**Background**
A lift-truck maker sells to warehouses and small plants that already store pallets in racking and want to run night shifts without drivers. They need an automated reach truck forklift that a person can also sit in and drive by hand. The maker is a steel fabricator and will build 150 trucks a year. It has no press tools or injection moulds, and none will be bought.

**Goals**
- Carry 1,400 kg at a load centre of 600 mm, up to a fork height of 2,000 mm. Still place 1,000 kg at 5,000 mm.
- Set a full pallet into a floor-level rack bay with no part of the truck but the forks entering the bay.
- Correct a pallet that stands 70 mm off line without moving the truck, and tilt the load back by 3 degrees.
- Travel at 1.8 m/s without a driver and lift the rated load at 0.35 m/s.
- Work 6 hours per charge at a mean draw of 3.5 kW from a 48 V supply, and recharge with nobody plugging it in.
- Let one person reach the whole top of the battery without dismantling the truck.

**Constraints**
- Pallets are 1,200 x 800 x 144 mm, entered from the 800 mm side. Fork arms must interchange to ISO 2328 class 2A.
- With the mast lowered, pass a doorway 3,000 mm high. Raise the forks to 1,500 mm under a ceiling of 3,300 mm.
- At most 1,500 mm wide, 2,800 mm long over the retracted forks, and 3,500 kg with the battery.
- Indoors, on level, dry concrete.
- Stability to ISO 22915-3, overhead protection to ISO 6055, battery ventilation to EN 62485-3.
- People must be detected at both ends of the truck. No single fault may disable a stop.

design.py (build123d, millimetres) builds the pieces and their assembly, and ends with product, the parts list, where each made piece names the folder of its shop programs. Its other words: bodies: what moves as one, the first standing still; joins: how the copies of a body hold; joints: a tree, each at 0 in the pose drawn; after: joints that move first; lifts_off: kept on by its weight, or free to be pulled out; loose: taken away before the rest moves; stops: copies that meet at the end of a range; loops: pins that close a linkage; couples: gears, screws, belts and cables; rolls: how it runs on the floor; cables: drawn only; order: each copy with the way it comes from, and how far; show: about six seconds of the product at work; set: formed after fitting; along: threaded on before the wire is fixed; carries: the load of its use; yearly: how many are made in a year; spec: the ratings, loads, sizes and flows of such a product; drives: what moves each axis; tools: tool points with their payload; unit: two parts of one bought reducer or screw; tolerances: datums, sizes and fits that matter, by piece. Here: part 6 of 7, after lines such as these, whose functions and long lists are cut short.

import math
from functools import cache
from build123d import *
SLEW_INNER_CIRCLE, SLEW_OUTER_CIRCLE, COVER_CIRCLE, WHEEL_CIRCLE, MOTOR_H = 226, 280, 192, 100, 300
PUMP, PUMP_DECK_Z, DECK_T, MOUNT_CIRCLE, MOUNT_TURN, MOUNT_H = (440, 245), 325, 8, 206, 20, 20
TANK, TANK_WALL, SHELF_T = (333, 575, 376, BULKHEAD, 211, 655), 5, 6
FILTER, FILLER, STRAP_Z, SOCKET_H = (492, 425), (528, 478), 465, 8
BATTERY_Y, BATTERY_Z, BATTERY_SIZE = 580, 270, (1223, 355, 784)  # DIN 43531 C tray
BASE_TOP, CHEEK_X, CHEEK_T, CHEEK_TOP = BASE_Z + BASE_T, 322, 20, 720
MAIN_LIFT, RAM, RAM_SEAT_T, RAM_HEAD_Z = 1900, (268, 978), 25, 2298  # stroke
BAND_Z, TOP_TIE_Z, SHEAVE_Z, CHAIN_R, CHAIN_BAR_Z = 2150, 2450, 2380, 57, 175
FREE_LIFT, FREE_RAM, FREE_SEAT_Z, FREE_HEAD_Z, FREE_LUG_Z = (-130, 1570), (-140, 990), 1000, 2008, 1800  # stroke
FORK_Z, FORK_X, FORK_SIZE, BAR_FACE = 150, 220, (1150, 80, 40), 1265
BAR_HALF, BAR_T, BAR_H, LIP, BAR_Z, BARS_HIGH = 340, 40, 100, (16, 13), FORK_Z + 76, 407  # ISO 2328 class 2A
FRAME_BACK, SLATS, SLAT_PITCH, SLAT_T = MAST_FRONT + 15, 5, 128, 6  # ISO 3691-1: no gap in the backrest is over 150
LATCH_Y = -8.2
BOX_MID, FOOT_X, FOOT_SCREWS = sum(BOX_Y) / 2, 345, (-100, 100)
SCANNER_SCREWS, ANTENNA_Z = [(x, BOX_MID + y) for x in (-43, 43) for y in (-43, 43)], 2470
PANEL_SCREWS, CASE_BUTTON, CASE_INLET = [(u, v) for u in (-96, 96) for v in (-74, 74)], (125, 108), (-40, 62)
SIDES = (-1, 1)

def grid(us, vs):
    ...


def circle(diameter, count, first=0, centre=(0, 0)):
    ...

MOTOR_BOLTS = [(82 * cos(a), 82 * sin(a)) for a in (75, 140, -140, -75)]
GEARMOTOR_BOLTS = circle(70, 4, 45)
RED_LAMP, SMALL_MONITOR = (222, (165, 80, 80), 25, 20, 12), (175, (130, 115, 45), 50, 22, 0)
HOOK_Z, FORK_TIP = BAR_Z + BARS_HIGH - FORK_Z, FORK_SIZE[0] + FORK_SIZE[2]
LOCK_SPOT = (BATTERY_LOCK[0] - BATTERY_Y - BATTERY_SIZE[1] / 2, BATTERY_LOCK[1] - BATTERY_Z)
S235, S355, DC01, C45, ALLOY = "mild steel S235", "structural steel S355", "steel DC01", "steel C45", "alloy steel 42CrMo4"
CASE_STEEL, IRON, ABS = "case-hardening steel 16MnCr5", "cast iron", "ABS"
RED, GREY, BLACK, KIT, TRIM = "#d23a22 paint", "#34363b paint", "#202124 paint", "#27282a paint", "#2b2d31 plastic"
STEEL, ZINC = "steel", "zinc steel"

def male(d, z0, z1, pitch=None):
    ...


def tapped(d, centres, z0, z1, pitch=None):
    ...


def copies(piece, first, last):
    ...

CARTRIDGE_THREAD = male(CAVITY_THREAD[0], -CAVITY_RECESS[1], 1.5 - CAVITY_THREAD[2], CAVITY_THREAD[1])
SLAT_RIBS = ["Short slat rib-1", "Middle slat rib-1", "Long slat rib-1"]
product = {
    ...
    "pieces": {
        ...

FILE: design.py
        "Stub axle": {"folder": "stub_axle", "material": S355, "finish": STEEL},
        "Bay wall": {"folder": "bay_wall", "material": S355, "finish": BLACK},
        "Counterweight": {"folder": "counterweight", "material": S235, "finish": BLACK},
        "Drive bearer": {"folder": "drive_bearer", "material": S355, "finish": BLACK},
        "Pump deck": {"folder": "pump_deck", "material": S235, "finish": BLACK},
        "Tank shelf": {"folder": "tank_shelf", "material": S235, "finish": BLACK},
        "Reach anchor": {"folder": "reach_anchor", "material": S355, "finish": BLACK},
        "Battery deck": {"folder": "battery_deck", "material": S235, "finish": GREY},
        "Battery guide": {"folder": "battery_guide", "material": S235, "finish": GREY},
        "Carrier runner": {"folder": "carrier_runner", "material": S235, "finish": GREY},
        "Carrier lip": {"folder": "carrier_lip", "material": S235, "finish": GREY},
        "Stop tab": {"folder": "stop_tab", "material": S235, "finish": GREY},
        "Carrier lock pin": {"bought": "self-locking ball lock pin 20 x 100 with knob", "finish": STEEL, "material": "stainless steel 420", "grams": 350},
        "Coupling bar": {"folder": "coupling_bar", "material": S235, "finish": BLACK},
        "Carrier lock sensor": {"bought": "inductive safety sensor 24 V, two channels, 18 barrel on a flange", "finish": ZINC, "grams": 110},
        "Lock sensor screw, thread lock": {"bought": "ISO7380 M5x12"},
        "Carrier sensor": {"bought": "inductive proximity sensor 24 V", "finish": "#2a62b8 plastic", "grams": 40, "threads": [male(8, 0, -7.5)]},
        "Battery buffer": {"bought": "rubber buffer 34 x 19, M8 stud", "finish": "black rubber", "grams": 35, "threads": [male(8, 0, -7.5)]},
        "Footwell cap": {"bought": "blanking cap 34 x 8, M8 stud", "finish": "black plastic", "grams": 15, "threads": [male(8, 0, -7.5)]},
        "Floor tab": {"folder": "floor_tab", "material": S235, "finish": BLACK},
        "Roof beam": {"folder": "roof_beam", "material": S355, "finish": GREY},
        "Roof hoop": {"folder": "roof_hoop", "material": S355, "finish": GREY},
        "Roof grille": {"folder": "roof_grille", "material": S355, "finish": GREY},
        "Roof rib": {"folder": "roof_rib", "material": S355, "finish": GREY},
        "Cross rib": {"folder": "cross_rib", "material": S355, "finish": GREY},
        "Short slat rib": {"folder": "short_slat_rib", "material": S355, "finish": GREY},
        "Middle slat rib": {"folder": "middle_slat_rib", "material": S355, "finish": GREY},
        "Long slat rib": {"folder": "long_slat_rib", "material": S355, "finish": GREY},
        "Drum brake": {"bought": "hydraulic drum brake 170 x 32", "finish": STEEL, "grams": 1800},
        "Brake bolt, thread lock": {"bought": "ISO4762 M8x16"},
        "Load hub": {"folder": "load_hub", "material": IRON, "finish": GREY},
        "Load tyre": {"bought": "polyurethane tread 285 x 100, cast on the hub by the wheel maker", "finish": "#8a5a2c rubber", "material": "polyurethane", "grams": 2600},
        "Wheel bearing inner ring": {"bought": "sealed ball bearing 6208-2RS", "finish": STEEL, "material": "bearing steel 100Cr6", "grams": 166},
        "Wheel bearing outer ring": {"bought": "sealed ball bearing 6208-2RS", "finish": STEEL, "material": "bearing steel 100Cr6", "grams": 204},
        "Wheel spacer": {"folder": "wheel_spacer", "material": S235, "finish": STEEL},
        "Hub cap": {"bought": "rubber-coated drive-in hub cap 80", "finish": "#34363b rubber", "material": "rubber NBR", "grams": 60},
        "End washer": {"folder": "end_washer", "material": ALLOY, "finish": ZINC},
        "End bolt, thread lock": {"bought": "ISO4017 M12x25"},
        "Drive plate": {"folder": "drive_plate", "material": S355, "finish": BLACK},
        "Drive plate bolt": {"bought": "ISO4017 M16x45"},
        "Steering stop screw": {"bought": "ISO4762 M12x20"},
        "Slewing outer ring": {"bought": "four-point ball slewing bearing 204 x 300, with centring spigots", "finish": STEEL, "grams": 4800},
        "Slewing inner ring": {"bought": "four-point ball slewing bearing 204 x 300, with centring spigots", "finish": STEEL, "grams": 8000},
        "Slewing outer bolt": {"bought": "ISO4762 M10x40"},
        "Ring gear": {"folder": "ring_gear", "material": C45, "finish": STEEL},
        "Case bolt": {"bought": "ISO4762 M10x120"},
        "Lid bolt": {"bought": "ISO4762 M10x110"},
        "Gear case": {"folder": "gear_case", "material": "ductile iron", "finish": BLACK},
        "Gear lid": {"folder": "gear_lid", "material": S355, "finish": BLACK},
        "Lid dowel": {"bought": "ISO2338 8x32"},
        "Lobe screw, thread lock": {"bought": "ISO7380 M6x25"},
        "Side cover": {"folder": "side_cover", "material": IRON, "finish": BLACK},
        "Side cover screw": {"bought": "ISO4762 M6x20"},
        "Oil drain plug": {"bought": "magnetic sealing plug M12 with sealing thread lock", "finish": ZINC, "grams": 9, "threads": [male(12, 0, -12)]},
        "Oil filler plug": {"bought": "flush breather plug M12 with sealing thread lock", "finish": ZINC, "grams": 7, "threads": [male(12, 0, -12)]},
        "Sealing cap": {"bought": "rubber-coated sealing cap 62 x 7", "finish": "black rubber", "material": "rubber NBR", "grams": 25},
        "Shaft seal": {"bought": "radial lip seal 55 x 75 x 10", "finish": "black rubber", "material": "rubber NBR", "grams": 30},
        "Axle bearing inner ring": {"bought": "taper roller bearing 32009", "finish": STEEL, "material": "bearing steel 100Cr6", "grams": 153},
        "Axle bearing outer ring": {"bought": "taper roller bearing 32009", "finish": STEEL, "material": "bearing steel 100Cr6", "grams": 187},
        "Cover bearing inner ring": {"bought": "taper roller bearing 32007", "finish": STEEL, "material": "bearing steel 100Cr6", "grams": 99},
        "Cover bearing outer ring": {"bought": "taper roller bearing 32007", "finish": STEEL, "material": "bearing steel 100Cr6", "grams": 121},
        "Layshaft bearing inner ring": {"bought": "taper roller bearing 32005", "finish": STEEL, "material": "bearing steel 100Cr6", "grams": 50},
        "Layshaft bearing outer ring": {"bought": "taper roller bearing 32005", "finish": STEEL, "material": "bearing steel 100Cr6", "grams": 61},
        "Layshaft spacer": {"folder": "layshaft_spacer", "material": S235, "finish": STEEL},
        "Pinion shim": {"bought": "shim ring DIN 988 25 x 35, chosen at assembly", "finish": STEEL, "material": "spring steel", "grams": 4},
        "Circlip 47": {"bought": "circlip DIN 472 47 x 1.75", "finish": "blackened steel", "material": "spring steel", "grams": 7},
        "Preload ring": {"folder": "preload_ring", "material": C45, "finish": STEEL},
        "Wheel shaft": {"folder": "wheel_shaft", "material": ALLOY, "finish": STEEL},
        "Mesh shim": {"bought": "shim ring DIN 988 40 x 50, chosen at assembly", "finish": STEEL, "material": "spring steel", "grams": 6},
        "Preload shim": {"bought": "shim ring DIN 988 35 x 45, chosen at assembly", "finish": STEEL, "material": "spring steel", "grams": 5},
        "Crown wheel key": {"bought": "parallel key DIN 6885 A 12 x 8 x 80", "finish": STEEL, "grams": 58},
        "Layshaft key": {"bought": "parallel key DIN 6885 A 8 x 7 x 22", "finish": STEEL, "grams": 9},
        "Crown wheel": {"bought": "spiral bevel gearbox set 8 : 44, case hardened", "finish": STEEL, "grams": 3500},
        "Bevel pinion": {"bought": "spiral bevel gearbox set 8 : 44, case hardened", "finish": STEEL, "grams": 700},
        "Circlip 25": {"bought": "circlip DIN 471 25 x 1.2", "finish": "blackened steel", "material": "spring steel", "grams": 2},
        "Helical wheel": {"folder": "helical_wheel", "material": CASE_STEEL, "finish": STEEL},
        "Motor pinion": {"folder": "motor_pinion", "material": CASE_STEEL, "finish": STEEL},
        "Circlip 20": {"bought": "circlip DIN 471 20 x 1.2", "finish": "blackened steel", "material": "spring steel", "grams": 1.3},
        "Drive hub": {"folder": "drive_hub", "material": IRON, "finish": GREY},
        "Drive tyre": {"bought": "polyurethane tread 343 x 135, cast on the hub by the wheel maker", "finish": "#8a5a2c rubber", "material": "polyurethane", "grams": 4900},
        "Wheel bolt": {"bought": "ISO4017 M14x30"},
        "Traction stator": {"bought": "AC traction motor 48 V 6 kW 3000 rpm with fan, speed encoder, sin/cos safety encoder and temperature sensor", "finish": "#2a2a2c paint", "grams": 30000, "threads": [*tapped(8, MOTOR_BOLTS, 0, 18), *tapped(6, circle(112, 3), MOTOR_H, MOTOR_H - 14)]},
        "Traction rotor": {"bought": "AC traction motor 48 V 6 kW 3000 rpm with fan, speed encoder, sin/cos safety encoder and temperature sensor", "finish": STEEL, "grams": 15000},
        "Motor bolt": {"bought": "ISO4762 M8x30"},
        "Parking brake": {"bought": "spring-applied twin-disc brake 45 N m, 48 V 40 W", "finish": ZINC, "grams": 3800},
        "Parking brake screw": {"bought": "ISO4762 M6x65"},
        "Steering stand": {"folder": "steering_stand", "material": S235, "finish": BLACK},
        "Stand spacer": {"folder": "stand_spacer", "material": S235, "finish": ZINC},
        "Stand bolt": {"bought": "ISO4762 M10x100"},
        "Steering motor": {"bought": "steering servo motor 48 V 0.5 kW, geared 60 : 1, with absolute encoder", "finish": "aluminium", "grams": 7500, "threads": tapped(6, GEARMOTOR_BOLTS, 0, 14)},
        "Steering motor shaft": {"bought": "steering servo motor 48 V 0.5 kW, geared 60 : 1, with absolute encoder", "finish": STEEL, "grams": 600},
        "Steering pinion": {"folder": "steering_pinion", "material": CASE_STEEL, "finish": STEEL},
        "Gearmotor screw": {"bought": "ISO4762 M6x20"},
        "Pump unit": {"bought": "AC pump motor 48 V 12 kW with temperature sensor and gear pump 16 cm3 200 bar, with hose tail and pressure elbow", "finish": "#2a2a2c paint", "grams": 46000},
        "Pump mount": {"bought": "rubber bobbin mount 34 x 20, M8 studs", "finish": "black rubber", "grams": 60, "threads": [male(8, 0, -8), male(8, MOUNT_H, MOUNT_H + 20)]},
        "Pump nut": {"bought": "ISO7040 M8"},
        "Oil tank": {"folder": "oil_tank", "material": "HDPE", "finish": "#e6e2d0 plastic"},
        "Tank strap": {"folder": "tank_strap", "material": DC01, "finish": ZINC},
        "Strap screw, thread lock": {"bought": "ISO4762 M8x10"},
        "Weld socket": {"bought": "spin-weld socket M22 x 1.5", "finish": "black plastic", "material": "HDPE", "grams": 12, "threads": tapped(22, [(0, 0)], SOCKET_H, -TANK_WALL, 1.5)},
        "Suction socket": {"bought": "spin-weld socket M42 x 2", "finish": "black plastic", "material": "HDPE", "grams": 12, "threads": tapped(42, [(0, 0)], SOCKET_H, -TANK_WALL, 2)},
        "Oil filter": {"bought": "tank-top return filter", "finish": "aluminium", "grams": 1200, "threads": [male(22, 0, -12, 1.5)]},
        "Filler cap": {"bought": "filler cap with breather", "finish": "red plastic", "material": "PA6", "grams": 60, "threads": [male(22, 0, -12, 1.5)]},
        "Suction spigot": {"bought": "swivel elbow M42 x 2 with mesh strainer 38 x 130 and beaded hose tail 32", "finish": "black plastic", "material": "PA6", "grams": 70, "threads": [male(42, 0, -13, 2)]},
        "Suction hose": {"bought": "moulded oil suction hose 32 x 42, 180 degree bend, cut to length", "finish": "black rubber", "material": "rubber NBR", "grams": 210},
        "Hose clamp": {"bought": "worm drive hose clamp DIN 3017 32-50 x 12", "finish": ZINC, "material": "steel", "grams": 25},
        "Valve block": {"folder": "valve_block", "material": "aluminium 6061-T6", "finish": "aluminium"},
        "Relief valve": {"bought": "cartridge relief valve for cavity C10-2, set to 145 bar", "finish": ZINC, "grams": 160, "threads": [CARTRIDGE_THREAD]},
        "Lift valve": {"bought": "3-way proportional cartridge solenoid valve 48 V 20 W with load-holding check, cavity C10-3", "finish": "black plastic", "grams": 450, "threads": [CARTRIDGE_THREAD]},
        "Solenoid valve": {"bought": "4-way proportional cartridge solenoid valve 48 V 20 W with load-holding checks, cavity C10-4", "finish": "black plastic", "grams": 450, "threads": [CARTRIDGE_THREAD]},
        "Large coupling": {"bought": "straight stud coupling ISO 8434-1 L12, M18 x 1.5, with seal", "finish": ZINC, "grams": 70, "threads": [male(18, 0, -12, 1.5)]},
        "Small coupling": {"bought": "straight stud coupling ISO 8434-1 L8, M12 x 1.5, with seal", "finish": ZINC, "grams": 30, "threads": [male(12, 0, -12, 1.5)]},
        "Load pressure sensor": {"bought": "pressure sensor 250 bar, 24 V, two channels, M12 x 1.5", "finish": STEEL, "grams": 80, "threads": [male(12, 0, -12, 1.5)]},
        "Lowering valve": {"bought": "needle valve for emergency lowering, 250 bar", "finish": ZINC, "grams": 300, "threads": [male(8, 0, -9)]},
        "Gallery plug": {"bought": "sealing plug M12 with sealing thread lock", "finish": ZINC, "grams": 7, "threads": [male(12, 0, -10)]},
        "Cross hole plug": {"bought": "sealing plug M8 x 1 with sealing thread lock", "finish": ZINC, "grams": 3, "threads": [male(8, 0, -8, 1)]},
        "Valve block screw": {"bought": "ISO4762 M8x100"},
        "Power module": {"bought": "AC motor inverter 48 V 450 A, CAN, with two-channel safe torque off", "finish": "black plastic", "grams": 3200},
        "Module screw": {"bought": "ISO4762 M6x16"},
        "Truck controller": {"bought": "truck control module 48 V with valve and brake outputs and 13 V supply, CAN", "finish": "black plastic", "grams": 1100},
        "Steering controller": {"bought": "steering motor driver 48 V 50 A, CAN", "finish": "black plastic", "grams": 1100},
        "Main contactor": {"bought": "twin main contactor 48 V 400 A with mirror contacts and fuse 315 A", "finish": "black plastic", "grams": 2300},
        "Controller screw": {"bought": "ISO4762 M6x12"},
        "Safety box": {"bought": "terminal box with two force-guided brake relays 24 V, contacts 48 V 6 A, and a varistor", "finish": "yellow plastic", "grams": 240},
        "Mast-in switch": {"bought": "inductive safety switch 24 V, two channels, 15 mm range", "finish": "yellow plastic", "grams": 150},
        "Fuse box": {"bought": "fuse box 48 V: control fuse 15 A, steering fuse 50 A, valve fuse 5 A", "finish": "black plastic", "grams": 120},
        "Unit screw, thread lock": {"bought": "ISO4762 M5x16"},
        "Bay fan": {"bought": "axial fan 80 x 25, 48 V 5 W, with finger guard", "finish": "black plastic", "grams": 110},
        "Fan screw, thread lock": {"bought": "ISO4762 M4x30"},
        "Horn": {"bought": "horn 48 V", "finish": ZINC, "grams": 250, "threads": [male(8, 0, -7.5)]},
        "Reach sensor": {"bought": "laser rangefinder 10 m, 24 V, reach encoder", "finish": "#2a62b8 plastic", "grams": 200, "threads": [male(8, 0, -7.5)]},
        "Battery": {"bought": "lead-acid traction battery 48 V 560 Ah in steel tray", "finish": "#4a4d55 paint", "grams": 939000, "threads": [{"male": False, "d": 10, "pitch": 1.5, "from": [s * BATTERY_SIZE[0] / 2, *LOCK_SPOT], "to": [s * (BATTERY_SIZE[0] / 2 - 20), *LOCK_SPOT]} for s in SIDES]},
        "Battery socket": {"bought": "battery connector DIN 43589 320 A, plug and socket with handle", "finish": "black plastic", "grams": 420},
        "Battery plug": {"bought": "battery connector DIN 43589 320 A, plug and socket with handle", "finish": "black plastic", "grams": 480},
        "Socket screw, thread lock": {"bought": "ISO4762 M6x35"},
        "Charging plate": {"bought": "charging contact plate 48 V 100 A with its own contactor and fuse", "finish": "#2f9e5b plastic", "grams": 700},
        "Plus contact": {"bought": "charging contact plate 48 V 100 A with its own contactor and fuse", "finish": "brass", "grams": 150},
        "Minus contact": {"bought": "charging contact plate 48 V 100 A with its own contactor and fuse", "finish": "brass", "grams": 150},
        "Charging plate screw": {"bought": "ISO7380 M6x25"},
        "Battery lock screw": {"bought": "ISO4017 M10x25"},
        "Floor plate": {"folder": "floor_plate", "material": S235, "finish": BLACK},
        "Floor screw, thread lock": {"bought": "ISO7380 M8x16"},
        "Floor mat": {"folder": "floor_mat", "material": "rubber", "finish": "#34322f rubber"},
        "Liner tape": {"bought": "double-sided acrylic foam tape 25 x 1", "finish": "grey rubber", "material": "foam", "grams": 10},
        "Footwell liner": {"folder": "footwell_liner", "material": ABS, "finish": TRIM},
        "Accelerator pedal": {"bought": "electronic accelerator pedal with idle switch", "finish": "black plastic", "grams": 600},
        "Brake pedal": {"bought": "brake pedal with master cylinder and switch", "finish": "black plastic", "grams": 1500},
        "Dead-man pedal": {"bought": "dead-man foot switch, two channels", "finish": "black plastic", "grams": 300},
        "Pedal screw, thread lock": {"bought": "ISO4762 M6x12"},
        "Seat plate": {"folder": "seat_plate", "material": S235, "finish": BLACK},
        "Seat plate bolt, thread lock": {"bought": "ISO4017 M8x16"},
        "Seat pillar": {"folder": "seat_pillar", "material": S235, "finish": ZINC},
        "Pillar stud": {"bought": "ROD M8x30"},
        "Pillar screw": {"bought": "ISO7380 M8x20"},
        "Motor cover": {"folder": "motor_cover", "material": ABS, "finish": TRIM},
        "Hatch rivet nut": {"bought": "blind rivet nut M6", "finish": ZINC, "grams": 4, "threads": tapped(6, [(0, 0)], 1, -10), "set": True},
        "Service hatch": {"folder": "service_hatch", "material": ABS, "finish": TRIM},
        "Hatch screw": {"bought": "knurled thumb screw DIN 464 M6 x 14", "finish": "blackened steel", "grams": 25, "threads": [male(6, 0, -14)]},
        "Cover wing": {"folder": "cover_wing", "material": ABS, "finish": TRIM},
        "Trim rivet": {"bought": "push-in trim rivet 6.5", "finish": "#55575c plastic", "material": "PA6", "grams": 1},
        "Seat frame": {"bought": "operator's seat on slides with upholstered back and seat switch", "finish": "#1b1b1d plastic", "grams": 11000},
        "Seat cushion": {"bought": "vinyl seat cushion", "finish": "#1b1b1d plastic", "grams": 2500},
        "Seat sleeve": {"bought": "steel spacer sleeve for M8, 4 long", "finish": ZINC, "material": "steel", "grams": 1},
        "Seat bolt, thread lock": {"bought": "ISO4762 M8x30"},
        "Console": {"folder": "console", "material": ABS, "finish": TRIM},
        "Rating plate": {"bought": "self-adhesive aluminium rating plate 150 x 50", "finish": "aluminium", "material": "aluminium 5052-H32", "grams": 20},
        "Console sleeve": {"bought": "flanged steel spacer sleeve for M6", "finish": "blackened steel", "grams": 2},
        "Console screw": {"bought": "ISO7380 M6x12"},
        "Binnacle": {"folder": "binnacle", "material": "HDPE", "finish": TRIM},
        "Binnacle rivet nut": {"bought": "blind rivet nut M6 with spacer collar", "finish": ZINC, "grams": 6, "threads": tapped(6, [(0, 0)], 5, -10), "set": True},
        "Binnacle screw": {"bought": "ISO7380 M6x20"},
        "Smoked screen": {"folder": "smoked_screen", "material": "acrylic", "finish": "#39434d plastic"},
        "Screen screw": {"bought": "ISO7380 M5x12"},
        "Screen sleeve": {"bought": "flanged steel spacer sleeve for M5", "finish": "blackened steel", "grams": 0.5},
        "Screen bolt": {"bought": "ISO7380 M5x16"},
        "Screen nut": {"bought": "ISO4032 M5"},
        "Emergency stop button": {"bought": "emergency stop button 22 mm, two channels", "finish": "red plastic", "grams": 70, "threads": [male(22, 0, -18, 1.5)]},
        "Stop button plate": {"bought": "self-adhesive emergency stop legend plate", "finish": "yellow plastic", "material": "PVC", "grams": 2},
        "Joystick": {"bought": "two-axis mini joystick 22 mm with rocker switch", "finish": "black plastic", "grams": 90, "threads": [male(22, 0, -18, 1.5)]},
        "Emergency isolator": {"bought": "sealed emergency battery isolator 48 V 400 A, push to break, with auxiliary contacts", "finish": "red plastic", "grams": 100, "threads": [male(22, 0, -18, 1.5)]},
        "Isolator contact block": {"bought": "sealed emergency battery isolator 48 V 400 A, push to break, with auxiliary contacts", "finish": "black plastic", "grams": 700, "threads": tapped(22, [(0, 0)], 0, -20, 1.5)},
        "Driver display": {"bought": "truck display 13 V, CAN", "finish": "black plastic", "grams": 300, "threads": [male(22, 0, -18, 1.5)]},
        "Steering bracket": {"folder": "steering_bracket", "material": S355, "finish": BLACK},
        "Bracket spacer": {"bought": "plain steel spacer for M8, 18 x 5", "finish": BLACK, "material": S235, "grams": 8},
        "Steering bracket bolt, thread lock": {"bought": "ISO7380 M8x25"},
        "Hand wheel": {"bought": "steering hand wheel unit with two-channel potentiometer, on a three-screw foot", "finish": "black plastic", "grams": 900},
        "Hand wheel screw, thread lock": {"bought": "ISO4762 M5x16"},
        "Seat lead gland": {"bought": "cable gland M16 x 1.5 for 4.5 to 10 mm, long thread", "finish": "black plastic", "grams": 9, "threads": [male(16, 0, -11, 1.5)]},
        "Seat lead gland nut": {"bought": "lock nut M16 x 1.5", "finish": "black plastic", "grams": 2, "threads": tapped(16, [(0, 0)], 0, 5, 1.5)},
        "Cable gland": {"bought": "cable gland M16 x 1.5 for 4.5 to 10 mm", "finish": "black plastic", "grams": 8, "threads": [male(16, 0, -8, 1.5)]},
        "Gland nut": {"bought": "lock nut M16 x 1.5", "finish": ZINC, "grams": 6, "threads": tapped(16, [(0, 0)], 0, 5, 1.5)},
        "Panel nut": {"bought": "lock nut M22 x 1.5", "finish": ZINC, "grams": 10, "threads": tapped(22, [(0, 0)], 0, 5, 1.5)},
        "Service socket": {"bought": "diagnostic socket with cap", "finish": "#a9a840 plastic", "grams": 40, "threads": [male(8, 0, -11.5)]},
        "Key switch": {"bought": "manual and automatic key switch and reset button in a case", "finish": "black plastic", "grams": 150, "threads": [male(8, 0, -7.5)]},
        "Side sensor": {"bought": "ultrasonic side sensor 24 V", "finish": "black plastic", "grams": 180, "threads": [male(8, 0, -7.5)]},
        "Post screw": {"bought": "ISO7380 M5x10"},
        "Reach base": {"folder": "reach_base", "material": S355, "finish": BLACK},
        "Reach beam": {"folder": "reach_beam", "material": S355, "finish": BLACK},
        "Mast cheek": {"folder": "mast_cheek", "material": S355, "finish": BLACK},
        "Reach rib": {"folder": "reach_rib", "material": S355, "finish": BLACK},
        "Cheek tie": {"folder": "cheek_tie", "material": S355, "finish": BLACK},
        "Carrier catch": {"folder": "carrier_catch", "material": S355, "finish": BLACK},
        "Energy chain shelf": {"folder": "energy_chain_shelf", "material": S235, "finish": BLACK},
        "Energy chain end": {"bought": "end link with strain relief for energy chain 64 x 24, R 90", "finish": "black plastic", "material": "PA6-GF30", "grams": 70},
        "Energy chain screw, thread lock": {"bought": "ISO4762 M6x12"},
        "Reach lug": {"folder": "reach_lug", "material": S355, "finish": BLACK},
        "Roller stub": {"folder": "roller_stub", "material": S355, "finish": STEEL},
        "Guide roller": {"bought": "combined mast roller bearing 40 x 109.4 x 28 with side roller", "finish": STEEL, "material": "bearing steel 100Cr6", "grams": 1600},
        "Reach cylinder": {"bought": "double-acting hydraulic cylinder 50 bore x 500, 200 bar", "finish": BLACK, "grams": 5500},
        "Reach rod": {"bought": "double-acting hydraulic cylinder 50 bore x 500, 200 bar", "finish": "chrome", "grams": 4300},
        "Pin": {"folder": "pin", "material": ALLOY, "finish": STEEL},
        "Pulley pin": {"folder": "pulley_pin", "material": ALLOY, "finish": STEEL},
        "Pulley hanger": {"folder": "pulley_hanger", "material": S355, "finish": BLACK},
        "Pulley bolt, thread lock": {"bought": "ISO4017 M12x30"},
        "Reach stop screw": {"bought": "ISO4017 M10x45"},
        "Outer rail": {"folder": "outer_rail", "material": S355, "finish": BLACK},
        "Middle rail": {"folder": "middle_rail", "material": S355, "finish": BLACK},
        "Inner rail": {"folder": "inner_rail", "material": S355, "finish": BLACK},
        "Rubbing pad": {"folder": "rubbing_pad", "material": "phosphor bronze", "finish": "bronze"},
        "Carriage stop screw": {"bought": "ISO4762 M12x16"},
        "Mast foot pad": {"folder": "mast_foot_pad", "material": S355, "finish": BLACK},
        "Mast shim": {"folder": "mast_shim", "material": "galvanised steel DX51D", "finish": ZINC},
        "Mast foot bolt": {"bought": "ISO4017 M20x45"},
        "Ram seat": {"folder": "ram_seat", "material": S355, "finish": BLACK},
        "Mast band": {"folder": "mast_band", "material": S355, "finish": BLACK},
        "Ram steady": {"folder": "ram_steady", "material": S235, "finish": BLACK},
        "Main lift cylinder": {"bought": "hydraulic lift cylinder 45 plunger x 1900, 200 bar, with hose-burst valve", "finish": BLACK, "grams": 12000, "threads": [male(20, 0, -22)]},
        "Main lift rod": {"bought": "hydraulic lift cylinder 45 plunger x 1900, 200 bar, with hose-burst valve", "finish": "chrome", "grams": 20000, "threads": [male(20, RAM_HEAD_Z - BASE_TOP - RAM_SEAT_T, RAM_HEAD_Z - BASE_TOP - RAM_SEAT_T + 19)]},
        "Height sensor": {"bought": "draw-wire safety encoder 6 m, 24 V, two channels", "finish": "#2a62b8 plastic", "grams": 1100, "threads": [male(8, 0, -14)]},
        "Height wire stud": {"bought": "swaged wire end stud M6", "finish": STEEL, "grams": 5, "threads": [male(6, 0, 10)]},
        "Middle foot tie": {"folder": "middle_foot_tie", "material": S355, "finish": BLACK},
        "Middle head tie": {"folder": "middle_head_tie", "material": S355, "finish": BLACK},
        "Head cheek": {"folder": "head_cheek", "material": S355, "finish": BLACK},
        "Head block": {"folder": "head_block", "material": S355, "finish": BLACK},
        "Chain sheave": {"folder": "chain_sheave", "material": C45, "finish": STEEL},
        "Hose pulley": {"folder": "hose_pulley", "material": "acetal (POM)", "finish": "black plastic"},
        "Mast pulley": {"folder": "mast_pulley", "material": "acetal (POM)", "finish": "black plastic"},
        "Sheave bearing inner ring": {"bought": "sealed full-complement roller bearing SL04 5006-PP", "finish": STEEL, "material": "bearing steel 100Cr6", "grams": 158},
        "Sheave bearing outer ring": {"bought": "sealed full-complement roller bearing SL04 5006-PP", "finish": STEEL, "material": "bearing steel 100Cr6", "grams": 193},
        "Sheave spacer": {"bought": "support ring DIN 988 S 30 x 42 x 2.5 with shim rings to 3", "finish": STEEL, "material": "spring steel", "grams": 16},
        "Pulley spacer": {"folder": "pulley_spacer", "material": S235, "finish": STEEL},
        "Inner foot tie": {"folder": "inner_foot_tie", "material": S355, "finish": BLACK},
        "Inner head tie": {"folder": "inner_head_tie", "material": S355, "finish": BLACK},
        "Chain bar": {"folder": "chain_bar", "material": S355, "finish": BLACK},
        "Chain bar bolt": {"bought": "ISO4762 M12x80"},
        "Free-lift seat": {"folder": "free_lift_seat", "material": S355, "finish": BLACK},
        "Seat gusset": {"folder": "seat_gusset", "material": S355, "finish": BLACK},
        "Cylinder bracket": {"folder": "cylinder_bracket", "material": S355, "finish": BLACK},
        "Free-lift cylinder": {"bought": "hydraulic free-lift cylinder 65 plunger x 850, 200 bar, with hose-burst valve", "finish": BLACK, "grams": 10500, "threads": tapped(16, [(-CHAIN_R, 0)], FREE_LUG_Z - FREE_SEAT_Z - 90, FREE_LUG_Z - FREE_SEAT_Z - 130)},
        "Free-lift rod": {"bought": "hydraulic free-lift cylinder 65 plunger x 850, 200 bar, with hose-burst valve", "finish": "chrome", "grams": 13000, "threads": [male(20, FREE_HEAD_Z - FREE_SEAT_Z, FREE_HEAD_Z - FREE_SEAT_Z + 19)]},
        "Cylinder lug screw": {"bought": "ISO4762 M10x20"},
        "Crosshead cheek": {"folder": "crosshead_cheek", "material": S355, "finish": BLACK},
        "Guide cheek": {"folder": "guide_cheek", "material": S355, "finish": BLACK},
        "Guide strip": {"folder": "guide_strip", "material": S355, "finish": BLACK},
        "Guide shoe": {"folder": "guide_shoe", "material": "phosphor bronze", "finish": "bronze"},
        "Guide shoe screw, thread lock": {"bought": "ISO7380 M5x20"},
        "Chain anchor": {"bought": "leaf chain anchor bolt M16 x 24 for LH1244", "finish": "blackened steel", "grams": 160, "threads": [male(16, 0, -24)]},
        "Main chain adjuster": {"bought": "leaf chain anchor bolt M16 x 135 for LH1244", "finish": "blackened steel", "grams": 330, "threads": [male(16, 0, -135)]},
        "Free-lift chain adjuster": {"bought": "leaf chain anchor bolt M16 x 110 for LH1244", "finish": "blackened steel", "grams": 290, "threads": [male(16, 0, -110)]},
        "Adjuster lock nut": {"bought": "ISO4035 M16"},
        "Adjuster nut": {"bought": "ISO4032 M16"},
        "Carriage side": {"folder": "carriage_side", "material": S355, "finish": BLACK},
        "Carriage ram plate": {"folder": "carriage_ram_plate", "material": S355, "finish": BLACK},
        "Tilt lug": {"folder": "tilt_lug", "material": S355, "finish": BLACK},
        "Carriage deck": {"folder": "carriage_deck", "material": S355, "finish": BLACK},
        "Carriage tie": {"folder": "carriage_tie", "material": S355, "finish": BLACK},
        "Anchor arm": {"folder": "anchor_arm", "material": S355, "finish": BLACK},
        "Anchor arm bolt": {"bought": "ISO4762 M12x45"},
        "Tilt bush": {"bought": "wrapped bronze bush 80 x 85 x 25", "finish": "bronze", "material": "phosphor bronze", "grams": 140},
        "Tilt cylinder": {"bought": "double-acting hydraulic tilt cylinder 45 bore x 35, 200 bar, with load-holding valve and position sensor", "finish": BLACK, "grams": 1200},
        "Tilt rod": {"bought": "double-acting hydraulic tilt cylinder 45 bore x 35, 200 bar, with load-holding valve and position sensor", "finish": "chrome", "grams": 600},
        "Tilt pin": {"bought": "hardened clevis pin 20 x 50 with circlip groove", "finish": STEEL, "material": C45, "grams": 140},
        "Tilt pin circlip": {"bought": "circlip DIN 471 20 x 1.2", "finish": "blackened steel", "material": "spring steel", "grams": 1.3},
        "Diverter valve": {"bought": "solenoid diverter valve for tilt and sideshift 48 V 20 W, with sensor junction", "finish": ZINC, "grams": 1800, "threads": [male(8, 0, -14)]},
        "Tilt arm": {"folder": "tilt_arm", "material": S355, "finish": BLACK},
        "Tilt arm set screw": {"bought": "dog point set screw M10 x 20, 45H", "finish": "blackened steel", "grams": 9, "threads": [male(10, 0, -14.8)]},
        "Pad bar": {"folder": "pad_bar", "material": S355, "finish": BLACK},
        "Keeper": {"folder": "keeper", "material": S355, "finish": BLACK},
        "Keeper screw, thread lock": {"bought": "ISO4762 M8x35"},
        "Slide pad": {"folder": "slide_pad", "material": "phosphor bronze", "finish": "bronze"},
        "Sideshift cylinder": {"bought": "through-rod hydraulic sideshift cylinder 63 bore, 55 rod x 160, 200 bar, with load-bearing guides and position sensor", "finish": BLACK, "grams": 9400},
        "Sideshift rod": {"bought": "through-rod hydraulic sideshift cylinder 63 bore, 55 rod x 160, 200 bar, with load-bearing guides and position sensor", "finish": "chrome", "grams": 13100, "threads": [thread for s in SIDES for thread in tapped(12, [(0, 0)], s * (BAR_HALF + 14), s * (BAR_HALF - 12))]},
        "Lower fork bar": {"folder": "lower_fork_bar", "material": S355, "finish": BLACK},
        "Upper fork bar": {"folder": "upper_fork_bar", "material": S355, "finish": BLACK},
        "Frame side": {"folder": "frame_side", "material": S355, "finish": BLACK},
        "Fork bar bolt, thread lock": {"bought": "ISO4017 M20x40"},
        "Fork": {"bought": "forged fork arm ISO 2328 class 2A, 80 x 40 x 1150, with sensor socket and lead grooves", "finish": BLACK, "material": ALLOY, "grams": 38000, "threads": [*tapped(16, [(0, LATCH_Y)], HOOK_Z + 32, HOOK_Z), {"male": False, "d": 8, "pitch": 1, "from": [0, FORK_TIP, FORK_SIZE[2] - 7], "to": [0, FORK_TIP - 30, FORK_SIZE[2] - 7]}]},
        "Fork latch": {"bought": "spring index plunger M16 with thread lock patch", "finish": ZINC, "grams": 90, "threads": [male(16, 0, -32)]},
        "Fork tip sensor": {"bought": "photoelectric sensor M8, 24 V", "finish": ZINC, "grams": 12, "threads": [male(8, -1, -28, 1)]},
        "Pallet sensor": {"bought": "photoelectric pallet sensor 24 V, side view", "finish": "#2a62b8 plastic", "grams": 40, "threads": [male(8, 0, -7.5)]},
        "Backrest hoop": {"folder": "backrest_hoop", "material": S235, "finish": BLACK},
        "Backrest rail": {"folder": "backrest_rail", "material": S235, "finish": BLACK},
        "Backrest slat": {"folder": "backrest_slat", "material": S235, "finish": BLACK},
        "Backrest bolt": {"bought": "ISO4017 M10x25"},
        "Roof box shell": {"folder": "roof_box_shell", "material": DC01, "finish": KIT},
        "Roof box floor": {"folder": "roof_box_floor", "material": DC01, "finish": KIT},
        "Roof box top": {"folder": "roof_box_top", "material": DC01, "finish": KIT},
        "Roof box foot": {"folder": "roof_box_foot", "material": S235, "finish": KIT},
        "Box foot screw": {"bought": "ISO4762 M8x25"},
        "Box foot nut": {"bought": "ISO7040 M8"},
        "Roof box door": {"folder": "roof_box_door", "material": DC01, "finish": KIT},
        "Door screw, thread lock": {"bought": "ISO7380 M4x8"},
        "Clinch nut M4": {"bought": "CLINCH M4"},
        "Clinch nut M5": {"bought": "CLINCH M5"},
        "Gear plate": {"folder": "gear_plate", "material": "galvanised steel DX51D", "finish": ZINC},
        "Gear plate screw, thread lock": {"bought": "ISO7380 M5x8"},
        "DIN rail": {"bought": "top hat rail EN 60715 35 x 7.5, 440 long", "finish": ZINC, "material": "steel", "grams": 150},
        "Rail screw, thread lock": {"bought": "ISO7380 M4x6"},
        "PLC": {"bought": "PLC 24 V 10 W with CAN and Ethernet", "finish": "#5b6770 plastic", "material": "PC-ABS", "grams": 500},
        "Safety relay": {"bought": "configurable two-channel safety relay 24 V with reset input, contactor feedback, speed monitor and four analogue inputs", "finish": "yellow plastic", "material": "PC-ABS", "grams": 300},
        "Radio": {"bought": "WLAN radio 24 V 6 W", "finish": "#5b6770 plastic", "material": "PC-ABS", "grams": 400},
        "Terminal block": {"bought": "rail terminal block with fuses, 20 ways", "finish": "#9a9c98 plastic", "material": "PC-ABS", "grams": 250},
        "Converter": {"bought": "DC converter 48 V to 24 V 10 A", "finish": "aluminium", "material": "PC-ABS", "grams": 900},
        "Computer": {"bought": "fanless industrial computer 24 V 35 W", "finish": "aluminium", "material": "PC-ABS", "grams": 2200},
        "End bracket": {"bought": "snap-on end bracket for 35 mm rail", "finish": "#9a9c98 plastic", "material": "PA6", "grams": 6},
        "Interface board": {"folder": "interface_board", "material": "FR4", "finish": "green"},
        "Board standoff": {"bought": "STANDOFF M3x8"},
        "Board screw": {"bought": "ISO4762 M3x6"},
        "Levelling plate": {"folder": "levelling_plate", "material": S235, "finish": KIT},
        "Navigation scanner": {"bought": "360 degree laser navigation scanner 24 V 12 W", "finish": "#3a3a3c plastic", "grams": 900, "threads": tapped(5, [(x, y - BOX_MID) for x, y in SCANNER_SCREWS], 0, -12)},
        "Scanner screw": {"bought": "ISO7380 M5x16"},
        "Antenna base": {"bought": "hinged WLAN antenna with bulkhead socket", "finish": "black plastic", "grams": 10, "threads": [male(6, 0, -9)]},
        "Antenna whip": {"bought": "hinged WLAN antenna with bulkhead socket", "finish": "black plastic", "grams": 15},
        "Antenna nut": {"bought": "ISO4032 M6"},
        "Screen case": {"folder": "screen_case", "material": DC01, "finish": KIT},
        "Screen case back": {"folder": "screen_case_back", "material": S235, "finish": KIT},
        "Case grommet": {"bought": "rubber cable grommet for a 30 hole", "finish": "black rubber", "material": "rubber EPDM", "grams": 4},
        "Screen hanger": {"folder": "screen_hanger", "material": S235, "finish": KIT},
        "Hanger flange": {"folder": "hanger_flange", "material": S235, "finish": KIT},
        "Hanger screw, thread lock": {"bought": "ISO4762 M8x16"},
        "Touch panel": {"bought": "touch panel 8.4 inch, 24 V 10 W", "finish": "#8fb4d6 plastic", "grams": 900, "threads": tapped(4, PANEL_SCREWS, -2, -12)},
        "Panel screw": {"bought": "ISO7380 M4x8"},
        "Case screw, thread lock": {"bought": "ISO7380 M4x8"},
        "Warning lamp stem": {"bought": "red LED warning lamp 24 V 9 W on ball mount", "finish": "black plastic", "grams": 180, "threads": [male(8, 0, 7.5), male(8, 30 - RED_LAMP[0], -RED_LAMP[0])]},
        "Warning lamp case": {"bought": "red LED warning lamp 24 V 9 W on ball mount", "finish": "#7c1f24 plastic", "grams": 450, "threads": tapped(8, [(0, 0)], 30 - RED_LAMP[0], -RED_LAMP[0])},
        "Warning lamp pane": {"bought": "red LED warning lamp 24 V 9 W on ball mount", "finish": "#2a2022 plastic", "grams": 30},
        "Monitor stem": {"bought": "height display 24 V on ball mount", "finish": "black plastic", "grams": 180, "threads": [male(8, 0, 7.5), male(8, 30 - SMALL_MONITOR[0], -SMALL_MONITOR[0])]},
        "Monitor case": {"bought": "height display 24 V on ball mount", "finish": "black plastic", "grams": 450, "threads": tapped(8, [(0, 0)], 30 - SMALL_MONITOR[0], -SMALL_MONITOR[0])},
        "Monitor pane": {"bought": "height display 24 V on ball mount", "finish": "#20262a plastic", "grams": 30},
        "Indicator lamp": {"bought": "amber LED indicator 24 V 2 W", "finish": "#f09a20 plastic", "grams": 80, "threads": [male(8, 0, -7.5)]},
        "Scanner bracket": {"folder": "scanner_bracket", "material": S235, "finish": KIT},
        "Skirt grommet": {"bought": "rubber cable grommet for a 15 hole", "finish": "black rubber", "material": "rubber EPDM", "grams": 3},
        "Bracket bolt, thread lock": {"bought": "ISO7380 M8x16"},
        "Obstacle scanner": {"bought": "safety laser scanner 24 V 6 W", "finish": "black plastic", "grams": 200, "threads": tapped(4, grid((-22, 22), [0]), 0, 10)},
        "Obstacle scanner collar": {"bought": "safety laser scanner 24 V 6 W", "finish": "#3f86d0 plastic", "grams": 60},
        "Obstacle scanner screw, thread lock": {"bought": "ISO7380 M4x12"},
        "Leg scanner bracket": {"folder": "leg_scanner_bracket", "material": S235, "finish": KIT},
        "Leg bracket screw, thread lock": {"bought": "ISO4762 M6x16"},
        "Bumper carrier": {"folder": "bumper_carrier", "material": S235, "finish": KIT},
        "Bumper screw": {"bought": "ISO7380 M6x16"},
        "Bumper edge": {"bought": "rubber safety switch edge 36, two channels", "finish": "black rubber", "material": "rubber EPDM", "grams": 1100},
    },
    "bodies": {
        "chassis": ["Skirt-1"],
        "battery carrier": [
            "Battery deck-1", "Coupling bar-1", "Battery guide-1", "Battery guide-2", "Carrier runner-1", "Carrier runner-2", "Carrier lip-1", "Carrier lip-2",
            *copies("Stop tab", 1, 4), *copies("Slide pad", 3, 6), "Battery-1", "Battery lock screw-1", "Battery lock screw-2",
        ],
        "carrier pin": ["Carrier lock pin-1"],
        "left wheel": ["Load hub-1", "Load tyre-1", "Wheel bearing outer ring-1", "Wheel bearing outer ring-2", "Hub cap-1"],
        "right wheel": ["Load hub-2", "Load tyre-2", "Wheel bearing outer ring-3", "Wheel bearing outer ring-4", "Hub cap-2"],
        "drive wheel": [
            "End washer-3", "End bolt, thread lock-3", "Axle bearing inner ring-1", "Cover bearing inner ring-1", "Wheel shaft-1", "Mesh shim-1", "Preload shim-1",
            "Crown wheel key-1", "Crown wheel-1", "Drive hub-1", "Drive tyre-1", *copies("Wheel bolt", 1, 5),
        ],
        "reach frame": [
            "End washer-5", "End bolt, thread lock-5", "Reach base-1", "Reach beam-1", "Reach beam-2", "Mast cheek-1", "Mast cheek-2", *copies("Reach rib", 1, 4),
            "Cheek tie-1", "Reach lug-1", "Reach lug-2", *copies("Roller stub", 1, 4), *copies("Guide roller", 1, 4), "Reach rod-1", "Pin-2", "Outer rail-1",
            "Outer rail-2", "Mast foot pad-1", "Mast foot pad-2", *copies("Mast foot bolt", 1, 8), "Ram seat-1", "Mast band-1", "Ram steady-1", "Ram steady-2",
            "Main lift cylinder-1", "Main lift cylinder-2", "Height sensor-1", "Main chain adjuster-1", "Main chain adjuster-2", "Adjuster lock nut-1",
            "Adjuster lock nut-2", "Adjuster nut-1", "Adjuster nut-2", "Carrier catch-1", "Energy chain end-2", *copies("Energy chain screw, thread lock", 3, 4),
            "Mast shim-1", "Mast shim-2", *copies("Rubbing pad", 1, 4),
        ],
        "middle stage": [
            "End washer-6", "End washer-7", "End bolt, thread lock-6", "End bolt, thread lock-7", *copies("Roller stub", 5, 8), *copies("Guide roller", 5, 8),
            "Pin-3", "Pin-6", "Middle rail-1", "Middle rail-2", "Main lift rod-1", "Main lift rod-2", "Middle foot tie-1", "Middle head tie-1",
            *copies("Head cheek", 1, 4), "Head block-1", "Head block-2", "Sheave bearing inner ring-1", "Sheave bearing inner ring-2",
            "Sheave bearing inner ring-5", *copies("Sheave spacer", 1, 4), "Pulley spacer-1", *copies("Rubbing pad", 5, 8),
            "Pulley pin-1", "Pulley hanger-1", "Pulley bolt, thread lock-1",
        ],
        "crosshead": [
            "End washer-8", "End washer-9", "End bolt, thread lock-8", "End bolt, thread lock-9", "Pin-4", "Pin-5", "Head block-3", "Sheave bearing inner ring-3",
            "Sheave bearing inner ring-4", *copies("Sheave spacer", 5, 8), "Free-lift rod-1", "Crosshead cheek-1", "Guide cheek-1", "Guide shoe-1",
            *copies("Guide shoe screw, thread lock", 1, 2),
        ],

        "fork frame": [
            "End washer-10", "End washer-11", "End bolt, thread lock-10", "End bolt, thread lock-11", "Sideshift rod-1", "Lower fork bar-1", "Upper fork bar-1",
            "Frame side-1", "Frame side-2", *copies("Fork bar bolt, thread lock", 1, 8), "Fork-1", "Fork-2", "Fork latch-1", "Fork latch-2", "Fork tip sensor-1",
            "Fork tip sensor-2", "Pallet sensor-1", "Pallet sensor-2", "Backrest hoop-1", "Backrest rail-1", *copies("Backrest slat", 1, SLATS),
            *copies("Backrest bolt", 1, 4), "Keeper-1", *copies("Keeper screw, thread lock", 1, 2),
        ],
        "drive unit": [
            "Slewing inner ring-1", "Ring gear-1", *copies("Case bolt", 1, 6), "Lid bolt-1", "Lid bolt-2", "Gear case-1", "Gear lid-1", "Lid dowel-1",
            "Lid dowel-2", "Side cover-1", *copies("Side cover screw", 1, 6), "Oil drain plug-1", "Oil filler plug-1", "Sealing cap-1", "Shaft seal-1",
            "Axle bearing outer ring-1", "Cover bearing outer ring-1", "Layshaft bearing outer ring-1", "Layshaft bearing outer ring-2",
            "Circlip 47-1", "Traction stator-1", *copies("Motor bolt", 1, 4), "Parking brake-1", *copies("Parking brake screw", 1, 3),
            *copies("Lobe screw, thread lock", 1, 5),
        ],
        "layshaft": [
            "Layshaft bearing inner ring-1", "Layshaft bearing inner ring-2", "Preload ring-1", "Layshaft key-1", "Bevel pinion-1", "Circlip 25-1",
            "Helical wheel-1", "Layshaft spacer-1", "Pinion shim-1",
        ],
        "steering pinion": ["Circlip 25-2", "Steering motor shaft-1", "Steering pinion-1"],
        "traction rotor": ["Motor pinion-1", "Circlip 20-1", "Traction rotor-1"],
        "inner stage": [
            *copies("Roller stub", 9, 12), *copies("Guide roller", 9, 12), "Inner rail-1", "Inner rail-2", "Carriage stop screw-1", "Carriage stop screw-2",
            "Inner foot tie-1", "Inner head tie-1", "Chain bar-1", *copies("Chain bar bolt", 1, 4), "Free-lift seat-1", "Seat gusset-1", "Cylinder bracket-1",
            "Free-lift cylinder-1", "Cylinder lug screw-1", "Cylinder lug screw-2", *copies("Chain anchor", 1, 3), "Guide strip-1",
        ],
        "carriage": [
            *copies("Roller stub", 13, 16), *copies("Guide roller", 13, 16), "Free-lift chain adjuster-1", "Adjuster lock nut-3", "Adjuster nut-3",
            "Carriage side-1", "Carriage side-2", "Carriage ram plate-1", "Carriage deck-1", "Carriage tie-1", "Anchor arm-1", *copies("Anchor arm bolt", 1, 4),
            "Tilt bush-1", "Tilt bush-2", "Diverter valve-1", "Height wire stud-1", *copies("Tilt lug", 1, 4), "Tilt pin-1", "Tilt pin-3",
            "Tilt pin circlip-1", "Tilt pin circlip-3",
        ],
        "left sheave": ["Chain sheave-1", "Sheave bearing outer ring-1"],
        "right sheave": ["Chain sheave-2", "Sheave bearing outer ring-2"],
        "free-lift sheave": ["Chain sheave-3", "Sheave bearing outer ring-3"],
        "hose pulley": ["Hose pulley-1", "Sheave bearing outer ring-4"],
        "mast pulley": ["Mast pulley-1", "Sheave bearing outer ring-5"],
        "left tilt barrel": ["Tilt cylinder-1"],
        "right tilt barrel": ["Tilt cylinder-2"],
        "left tilt rod": ["Tilt rod-1"],
        "right tilt rod": ["Tilt rod-2"],
        "tilt frame": [
            "Tilt arm-1", "Tilt arm-2", "Tilt arm set screw-1", "Tilt arm set screw-2", "Pad bar-1", "Slide pad-1", "Slide pad-2",
            "Sideshift cylinder-1", *copies("Tilt lug", 5, 8), "Tilt pin-2", "Tilt pin-4", "Tilt pin circlip-2", "Tilt pin circlip-4",
        ],
    },
    "joins": [
        ["Skirt-1", "Leg tube-1", "weld"], ["Skirt-1", "Leg tube-2", "weld"], ["Leg cap-1", "Leg tube-1", "weld"], ["Leg cap-2", "Leg tube-2", "weld"],
        ["Left shell-1", "Skirt-1", "weld"], ["Right shell-1", "Skirt-1", "weld"], ["Left shell-1", "Right shell-1", "weld"],
        ["Left shell-1", "Leg tube-1", "weld"], ["Right shell-1", "Leg tube-2", "weld"], ["Reach channel-1", "Leg tube-1", "weld"],
        ["Reach channel-2", "Leg tube-2", "weld"], ["Axle plate-1", "Reach channel-1", "weld"], ["Axle plate-2", "Reach channel-2", "weld"],
        ["Wheel guard-1", "Leg tube-1", "weld"], ["Wheel guard-2", "Leg tube-2", "weld"], ["Wheel guard-1", "Axle plate-1", "weld"],
        ["Wheel guard-2", "Axle plate-2", "weld"], ["Stub axle-1", "Axle plate-1", "weld"], ["Stub axle-2", "Axle plate-2", "weld"],
        ["Bulkhead-1", "Left shell-1", "weld"], ["Bulkhead-1", "Right shell-1", "weld"], ["Bulkhead-1", "Leg tube-1", "weld"],
        ["Bulkhead-1", "Leg tube-2", "weld"], ["Bay wall-1", "Bulkhead-1", "weld"], ["Bay wall-2", "Bulkhead-1", "weld"],
        ["Bay wall-1", "Left shell-1", "weld"], ["Bay wall-2", "Right shell-1", "weld"], ["Drive bearer-1", "Bay wall-1", "weld"],
        ["Drive bearer-2", "Bay wall-2", "weld"], ["Tank shelf-1", "Bulkhead-1", "weld"], ["Tank shelf-1", "Bay wall-2", "weld"],
        ["Pump deck-1", "Bay wall-2", "weld"], ["Pump deck-1", "Right shell-1", "weld"], ["Reach anchor-1", "Skirt-1", "weld"],
        ["Reach anchor-2", "Skirt-1", "weld"], ["Counterweight-1", "Bay wall-1", "weld"], ["Plug bracket-1", "Console bearer-1", "weld"],
        ["Battery deck-1", "Battery guide-1", "weld"], ["Battery deck-1", "Battery guide-2", "weld"], ["Energy chain shelf-1", "Bulkhead-1", "weld"],
        *[[name, "Battery deck-1", "weld"] for name in (*copies("Carrier runner", 1, 2), *copies("Carrier lip", 1, 2), *copies("Stop tab", 1, 4))],
        ["Stop tab-5", "Leg tube-1", "weld"], ["Stop tab-6", "Leg tube-2", "weld"], ["Guide strip-1", "Inner rail-2", "weld"],
        *[["Carrier catch-1", name, "weld"] for name in ("Reach beam-1", "Mast cheek-1", "Reach rib-3")],
        *[[f"Tilt lug-{k}", "Carriage ram plate-1" if k < 5 else "Pad bar-1", "weld"] for k in range(1, 9)],
        ["Floor tab-1", "Bulkhead-1", "weld"], ["Floor tab-2", "Bulkhead-1", "weld"], ["Floor tab-3", "Left shell-1", "weld"],
        ["Floor tab-4", "Left shell-1", "weld"], ["Left post-1", "Left shell-1", "weld"], ["Right post-1", "Right shell-1", "weld"],
        ["Post liner-1", "Left post-1", "weld"], ["Post liner-2", "Right post-1", "weld"], ["Wing stay-1", "Post liner-2", "weld"],
        ["Console bearer-1", "Left post-1", "weld"], ["Console bearer-1", "Right post-1", "weld"], ["Roof beam-1", "Left post-1", "weld"],
        ["Roof beam-1", "Right post-1", "weld"], ["Roof hoop-1", "Left post-1", "weld"], ["Roof hoop-1", "Right post-1", "weld"],
        ["Roof grille-1", "Roof beam-1", "weld"], ["Roof grille-1", "Roof hoop-1", "weld"], ["Reach beam-1", "Reach base-1", "weld"],
        ["Reach beam-2", "Reach base-1", "weld"], ["Mast cheek-1", "Reach base-1", "weld"], ["Mast cheek-2", "Reach base-1", "weld"],
        ["Reach rib-1", "Reach base-1", "weld"], ["Reach rib-2", "Reach base-1", "weld"], ["Reach rib-3", "Reach base-1", "weld"],
        ["Reach rib-4", "Reach base-1", "weld"], ["Reach rib-1", "Mast cheek-1", "weld"], ["Reach rib-2", "Mast cheek-2", "weld"],
        ["Reach rib-3", "Mast cheek-1", "weld"], ["Reach rib-4", "Mast cheek-2", "weld"], ["Reach rib-1", "Reach beam-1", "weld"],
        ["Reach rib-2", "Reach beam-2", "weld"], ["Reach rib-3", "Reach beam-1", "weld"], ["Reach rib-4", "Reach beam-2", "weld"],
        ["Cheek tie-1", "Mast cheek-1", "weld"], ["Cheek tie-1", "Mast cheek-2", "weld"], ["Reach lug-1", "Mast cheek-2", "weld"],
        ["Reach lug-2", "Mast cheek-2", "weld"], ["Roller stub-1", "Reach beam-1", "weld"], ["Roller stub-2", "Reach beam-1", "weld"],
        ["Roller stub-3", "Reach beam-2", "weld"], ["Roller stub-4", "Reach beam-2", "weld"], ["Ram seat-1", "Outer rail-1", "weld"],
        ["Ram seat-1", "Outer rail-2", "weld"], ["Mast band-1", "Outer rail-1", "weld"], ["Mast band-1", "Outer rail-2", "weld"],
        ["Mast foot pad-1", "Outer rail-1", "weld"], ["Mast foot pad-2", "Outer rail-2", "weld"], ["Ram steady-1", "Mast band-1", "weld"],
        ["Ram steady-2", "Mast band-1", "weld"], ["Roller stub-5", "Middle rail-1", "weld"], ["Roller stub-6", "Middle rail-1", "weld"],
        ["Roller stub-7", "Middle rail-2", "weld"], ["Roller stub-8", "Middle rail-2", "weld"], ["Roller stub-9", "Inner rail-1", "weld"],
        ["Roller stub-10", "Inner rail-1", "weld"], ["Roller stub-11", "Inner rail-2", "weld"], ["Roller stub-12", "Inner rail-2", "weld"],
        ["Middle foot tie-1", "Middle rail-1", "weld"], ["Middle foot tie-1", "Middle rail-2", "weld"], ["Middle head tie-1", "Middle rail-1", "weld"],
        ["Middle head tie-1", "Middle rail-2", "weld"], ["Head cheek-1", "Middle head tie-1", "weld"], ["Head cheek-2", "Middle head tie-1", "weld"],
        ["Head cheek-3", "Middle head tie-1", "weld"], ["Head cheek-4", "Middle head tie-1", "weld"], ["Head cheek-1", "Head block-1", "weld"],
        ["Head cheek-2", "Head block-1", "weld"], ["Head cheek-3", "Head block-2", "weld"], ["Head cheek-4", "Head block-2", "weld"],
        ["Inner foot tie-1", "Inner rail-1", "weld"], ["Inner foot tie-1", "Inner rail-2", "weld"], ["Inner head tie-1", "Inner rail-1", "weld"],
        ["Inner head tie-1", "Inner rail-2", "weld"], ["Free-lift seat-1", "Inner rail-1", "weld"], ["Seat gusset-1", "Inner rail-1", "weld"],
        ["Seat gusset-1", "Free-lift seat-1", "weld"], ["Cylinder bracket-1", "Inner rail-1", "weld"], ["Crosshead cheek-1", "Head block-3", "weld"],
        ["Guide cheek-1", "Head block-3", "weld"], ["Roller stub-13", "Carriage side-1", "weld"], ["Roller stub-14", "Carriage side-1", "weld"],
        ["Roller stub-15", "Carriage side-2", "weld"], ["Roller stub-16", "Carriage side-2", "weld"], ["Carriage ram plate-1", "Carriage side-1", "weld"],
        ["Carriage ram plate-1", "Carriage side-2", "weld"], ["Carriage deck-1", "Carriage side-1", "weld"], ["Carriage deck-1", "Carriage side-2", "weld"],
        ["Carriage tie-1", "Carriage side-1", "weld"], ["Carriage tie-1", "Carriage side-2", "weld"], ["Pad bar-1", "Tilt arm-1", "weld"],
        ["Pad bar-1", "Tilt arm-2", "weld"], ["Backrest rail-1", "Backrest hoop-1", "weld"],
        *[[name, bar, "weld"] for name in copies("Backrest slat", 1, SLATS) for bar in ("Backrest rail-1", "Backrest hoop-1")],
        *[[name, bar, "weld"] for name in copies("Roof rib", 1, 2) for bar in ("Roof grille-1", "Roof beam-1", "Roof hoop-1", "Cross rib-1")],
        *[[name, bar, "weld"] for name in SLAT_RIBS for bar in ("Roof grille-1", "Roof beam-1", "Cross rib-1")],
        ["Cross rib-1", "Roof grille-1", "weld"], ["Coupling bar-1", "Battery deck-1", "weld"], ["Pulley hanger-1", "Middle head tie-1", "weld"],
        *[[name, "Steering bracket-1", "weld"] for name in copies("Bracket spacer", 1, 3)],
        *[[name, "Suction hose-1", "clamp"] for name in copies("Hose clamp", 1, 2)],
        ["Suction hose-1", "Pump unit-1", "clamp"], ["Suction hose-1", "Suction spigot-1", "clamp"],
        ["Roof box floor-1", "Roof box shell-1", "weld"], ["Roof box top-1", "Roof box shell-1", "weld"],
        ["Roof box foot-1", "Roof box floor-1", "weld"], ["Roof box foot-2", "Roof box floor-1", "weld"], ["Screen hanger-1", "Screen case back-1", "weld"],
        ["Screen hanger-1", "Hanger flange-1", "weld"], ["Weld socket-1", "Oil tank-1", "weld"], ["Weld socket-2", "Oil tank-1", "weld"],
        ["Suction socket-1", "Oil tank-1", "weld"],
        # press fits
        ["Wheel bearing outer ring-1", "Load hub-1", "press"], ["Wheel bearing outer ring-2", "Load hub-1", "press"],
        ["Wheel bearing outer ring-3", "Load hub-2", "press"], ["Wheel bearing outer ring-4", "Load hub-2", "press"], ["Hub cap-1", "Load hub-1", "press"],
        ["Hub cap-2", "Load hub-2", "press"], ["Lid dowel-1", "Gear case-1", "press"], ["Lid dowel-2", "Gear case-1", "press"],
        ["Sealing cap-1", "Side cover-1", "press"], ["Shaft seal-1", "Gear case-1", "press"], ["Axle bearing outer ring-1", "Gear case-1", "press"],
        ["Axle bearing inner ring-1", "Wheel shaft-1", "press"], ["Cover bearing outer ring-1", "Side cover-1", "press"],
        ["Layshaft bearing outer ring-1", "Gear case-1", "press"], ["Layshaft bearing outer ring-2", "Gear case-1", "press"],
        ["Layshaft bearing inner ring-1", "Bevel pinion-1", "press"], ["Layshaft bearing inner ring-2", "Bevel pinion-1", "press"],
        ["Helical wheel-1", "Bevel pinion-1", "press"], ["Guide roller-1", "Roller stub-1", "press"], ["Guide roller-2", "Roller stub-2", "press"],
        ["Guide roller-3", "Roller stub-3", "press"], ["Guide roller-4", "Roller stub-4", "press"], ["Guide roller-5", "Roller stub-5", "press"],
        ["Guide roller-6", "Roller stub-6", "press"], ["Guide roller-7", "Roller stub-7", "press"], ["Guide roller-8", "Roller stub-8", "press"],
        ["Guide roller-9", "Roller stub-9", "press"], ["Guide roller-10", "Roller stub-10", "press"], ["Guide roller-11", "Roller stub-11", "press"],
        ["Guide roller-12", "Roller stub-12", "press"], ["Guide roller-13", "Roller stub-13", "press"], ["Guide roller-14", "Roller stub-14", "press"],
        ["Guide roller-15", "Roller stub-15", "press"], ["Guide roller-16", "Roller stub-16", "press"],
        ["Sheave bearing outer ring-1", "Chain sheave-1", "press"], ["Sheave bearing outer ring-2", "Chain sheave-2", "press"],
        ["Sheave bearing outer ring-3", "Chain sheave-3", "press"], ["Sheave bearing outer ring-4", "Hose pulley-1", "press"],
        ["Sheave bearing outer ring-5", "Mast pulley-1", "press"], ["Tilt bush-1", "Carriage side-1", "press"], ["Tilt bush-2", "Carriage side-2", "press"],
        ["Slide pad-1", "Pad bar-1", "press"], ["Slide pad-2", "Pad bar-1", "press"],
        *[[f"Slide pad-{k}", f"Carrier runner-{(k - 1) // 2}", "press"] for k in range(3, 7)],
        *[[f"Rubbing pad-{2 * k + n}", rail, "press"] for k, rail in enumerate((*copies("Outer rail", 1, 2), *copies("Middle rail", 1, 2))) for n in (1, 2)],
        ["Board standoff-1", "Gear plate-1", "press"], ["Board standoff-2", "Gear plate-1", "press"],
        ["Board standoff-3", "Gear plate-1", "press"], ["Board standoff-4", "Gear plate-1", "press"], ["Clinch nut M4-1", "Roof box shell-1", "press"],
        ["Clinch nut M4-2", "Roof box shell-1", "press"], ["Clinch nut M4-3", "Roof box shell-1", "press"], ["Clinch nut M4-4", "Roof box shell-1", "press"],
        ["Clinch nut M4-5", "Roof box shell-1", "press"], ["Clinch nut M4-6", "Roof box shell-1", "press"], ["Clinch nut M4-7", "Gear plate-1", "press"],
        ["Clinch nut M4-8", "Gear plate-1", "press"], ["Clinch nut M4-9", "Gear plate-1", "press"], ["Clinch nut M4-10", "Gear plate-1", "press"],
        ["Clinch nut M4-11", "Screen case back-1", "press"], ["Clinch nut M4-12", "Screen case back-1", "press"],
        ["Clinch nut M4-13", "Screen case back-1", "press"], ["Clinch nut M4-14", "Screen case back-1", "press"], ["Clinch nut M5-1", "Gear plate-1", "press"],
        ["Clinch nut M5-2", "Gear plate-1", "press"], ["Clinch nut M5-3", "Gear plate-1", "press"], ["Clinch nut M5-4", "Gear plate-1", "press"],
        # rivet nuts
        ["Binnacle rivet nut-1", "Binnacle-1", "stake"], ["Binnacle rivet nut-2", "Binnacle-1", "stake"], ["Binnacle rivet nut-3", "Binnacle-1", "stake"],
        ["Hatch rivet nut-1", "Motor cover-1", "stake"], ["Hatch rivet nut-2", "Motor cover-1", "stake"],
        ["Load tyre-1", "Load hub-1", "glue"], ["Load tyre-2", "Load hub-2", "glue"], ["Drive tyre-1", "Drive hub-1", "glue"],
        ["Floor mat-1", "Floor plate-1", "glue"], ["Liner tape-1", "Left shell-1", "glue"], ["Liner tape-2", "Left shell-1", "glue"],
        ["Footwell liner-1", "Liner tape-1", "glue"], ["Footwell liner-1", "Liner tape-2", "glue"], ["Cover wing-1", "Motor cover-1", "glue"],
        ["Warning lamp pane-1", "Warning lamp case-1", "glue"], ["Monitor pane-1", "Monitor case-1", "glue"], ["Stop button plate-1", "Left post-1", "glue"],
        ["Stop button plate-2", "Right post-1", "glue"], ["Stop button plate-3", "Screen case-1", "glue"], ["Bumper edge-1", "Bumper carrier-1", "glue"],
        ["Bumper edge-2", "Bumper carrier-2", "glue"], ["Rating plate-1", "Console-1", "glue"],
        ["Plus contact-1", "Charging plate-1", "glue"], ["Minus contact-1", "Charging plate-1", "glue"],
        # clipped
        ["Seat cushion-1", "Seat frame-1", "snap"], ["Trim rivet-1", "Wing stay-1", "snap"], ["Trim rivet-2", "Wing stay-1", "snap"],
        ["Sensor lead edge guard-1", "Bulkhead-1", "snap"], ["Battery lead edge guard-1", "Bulkhead-1", "snap"],
        ["Binnacle edge guard-1", "Bulkhead-1", "snap"], ["Skirt grommet-1", "Skirt-1", "snap"], ["Circlip 47-1", "Gear case-1", "snap"],
        ["Case grommet-1", "Screen case back-1", "snap"], ["Circlip 25-1", "Bevel pinion-1", "snap"], ["Circlip 25-2", "Steering motor shaft-1", "snap"],
        ["Circlip 20-1", "Traction rotor-1", "snap"], ["PLC-1", "DIN rail-1", "snap"], ["Safety relay-1", "DIN rail-1", "snap"],
        ["Radio-1", "DIN rail-1", "snap"], ["Terminal block-1", "DIN rail-1", "snap"], ["Converter-1", "DIN rail-2", "snap"],
        ["Computer-1", "DIN rail-2", "snap"], ["End bracket-1", "DIN rail-1", "snap"], ["End bracket-2", "DIN rail-1", "snap"],
        ["End bracket-3", "DIN rail-1", "snap"], ["End bracket-4", "DIN rail-1", "snap"], ["End bracket-5", "DIN rail-1", "snap"],
        ["End bracket-6", "DIN rail-1", "snap"], ["End bracket-7", "DIN rail-1", "snap"], ["End bracket-8", "DIN rail-1", "snap"],
        ["End bracket-9", "DIN rail-2", "snap"], ["End bracket-10", "DIN rail-2", "snap"], ["End bracket-11", "DIN rail-2", "snap"],
        ["End bracket-12", "DIN rail-2", "snap"],
        *[[f"Tilt pin circlip-{k}", f"Tilt pin-{k}", "snap"] for k in range(1, 5)],
        *[[f"Leg grommet-{k}", f"Leg tube-{(k + 1) // 2}", "snap"] for k in range(1, 5)],
        # lying by its weight
        ["Oil tank-1", "Tank shelf-1", "rests"],
    ],
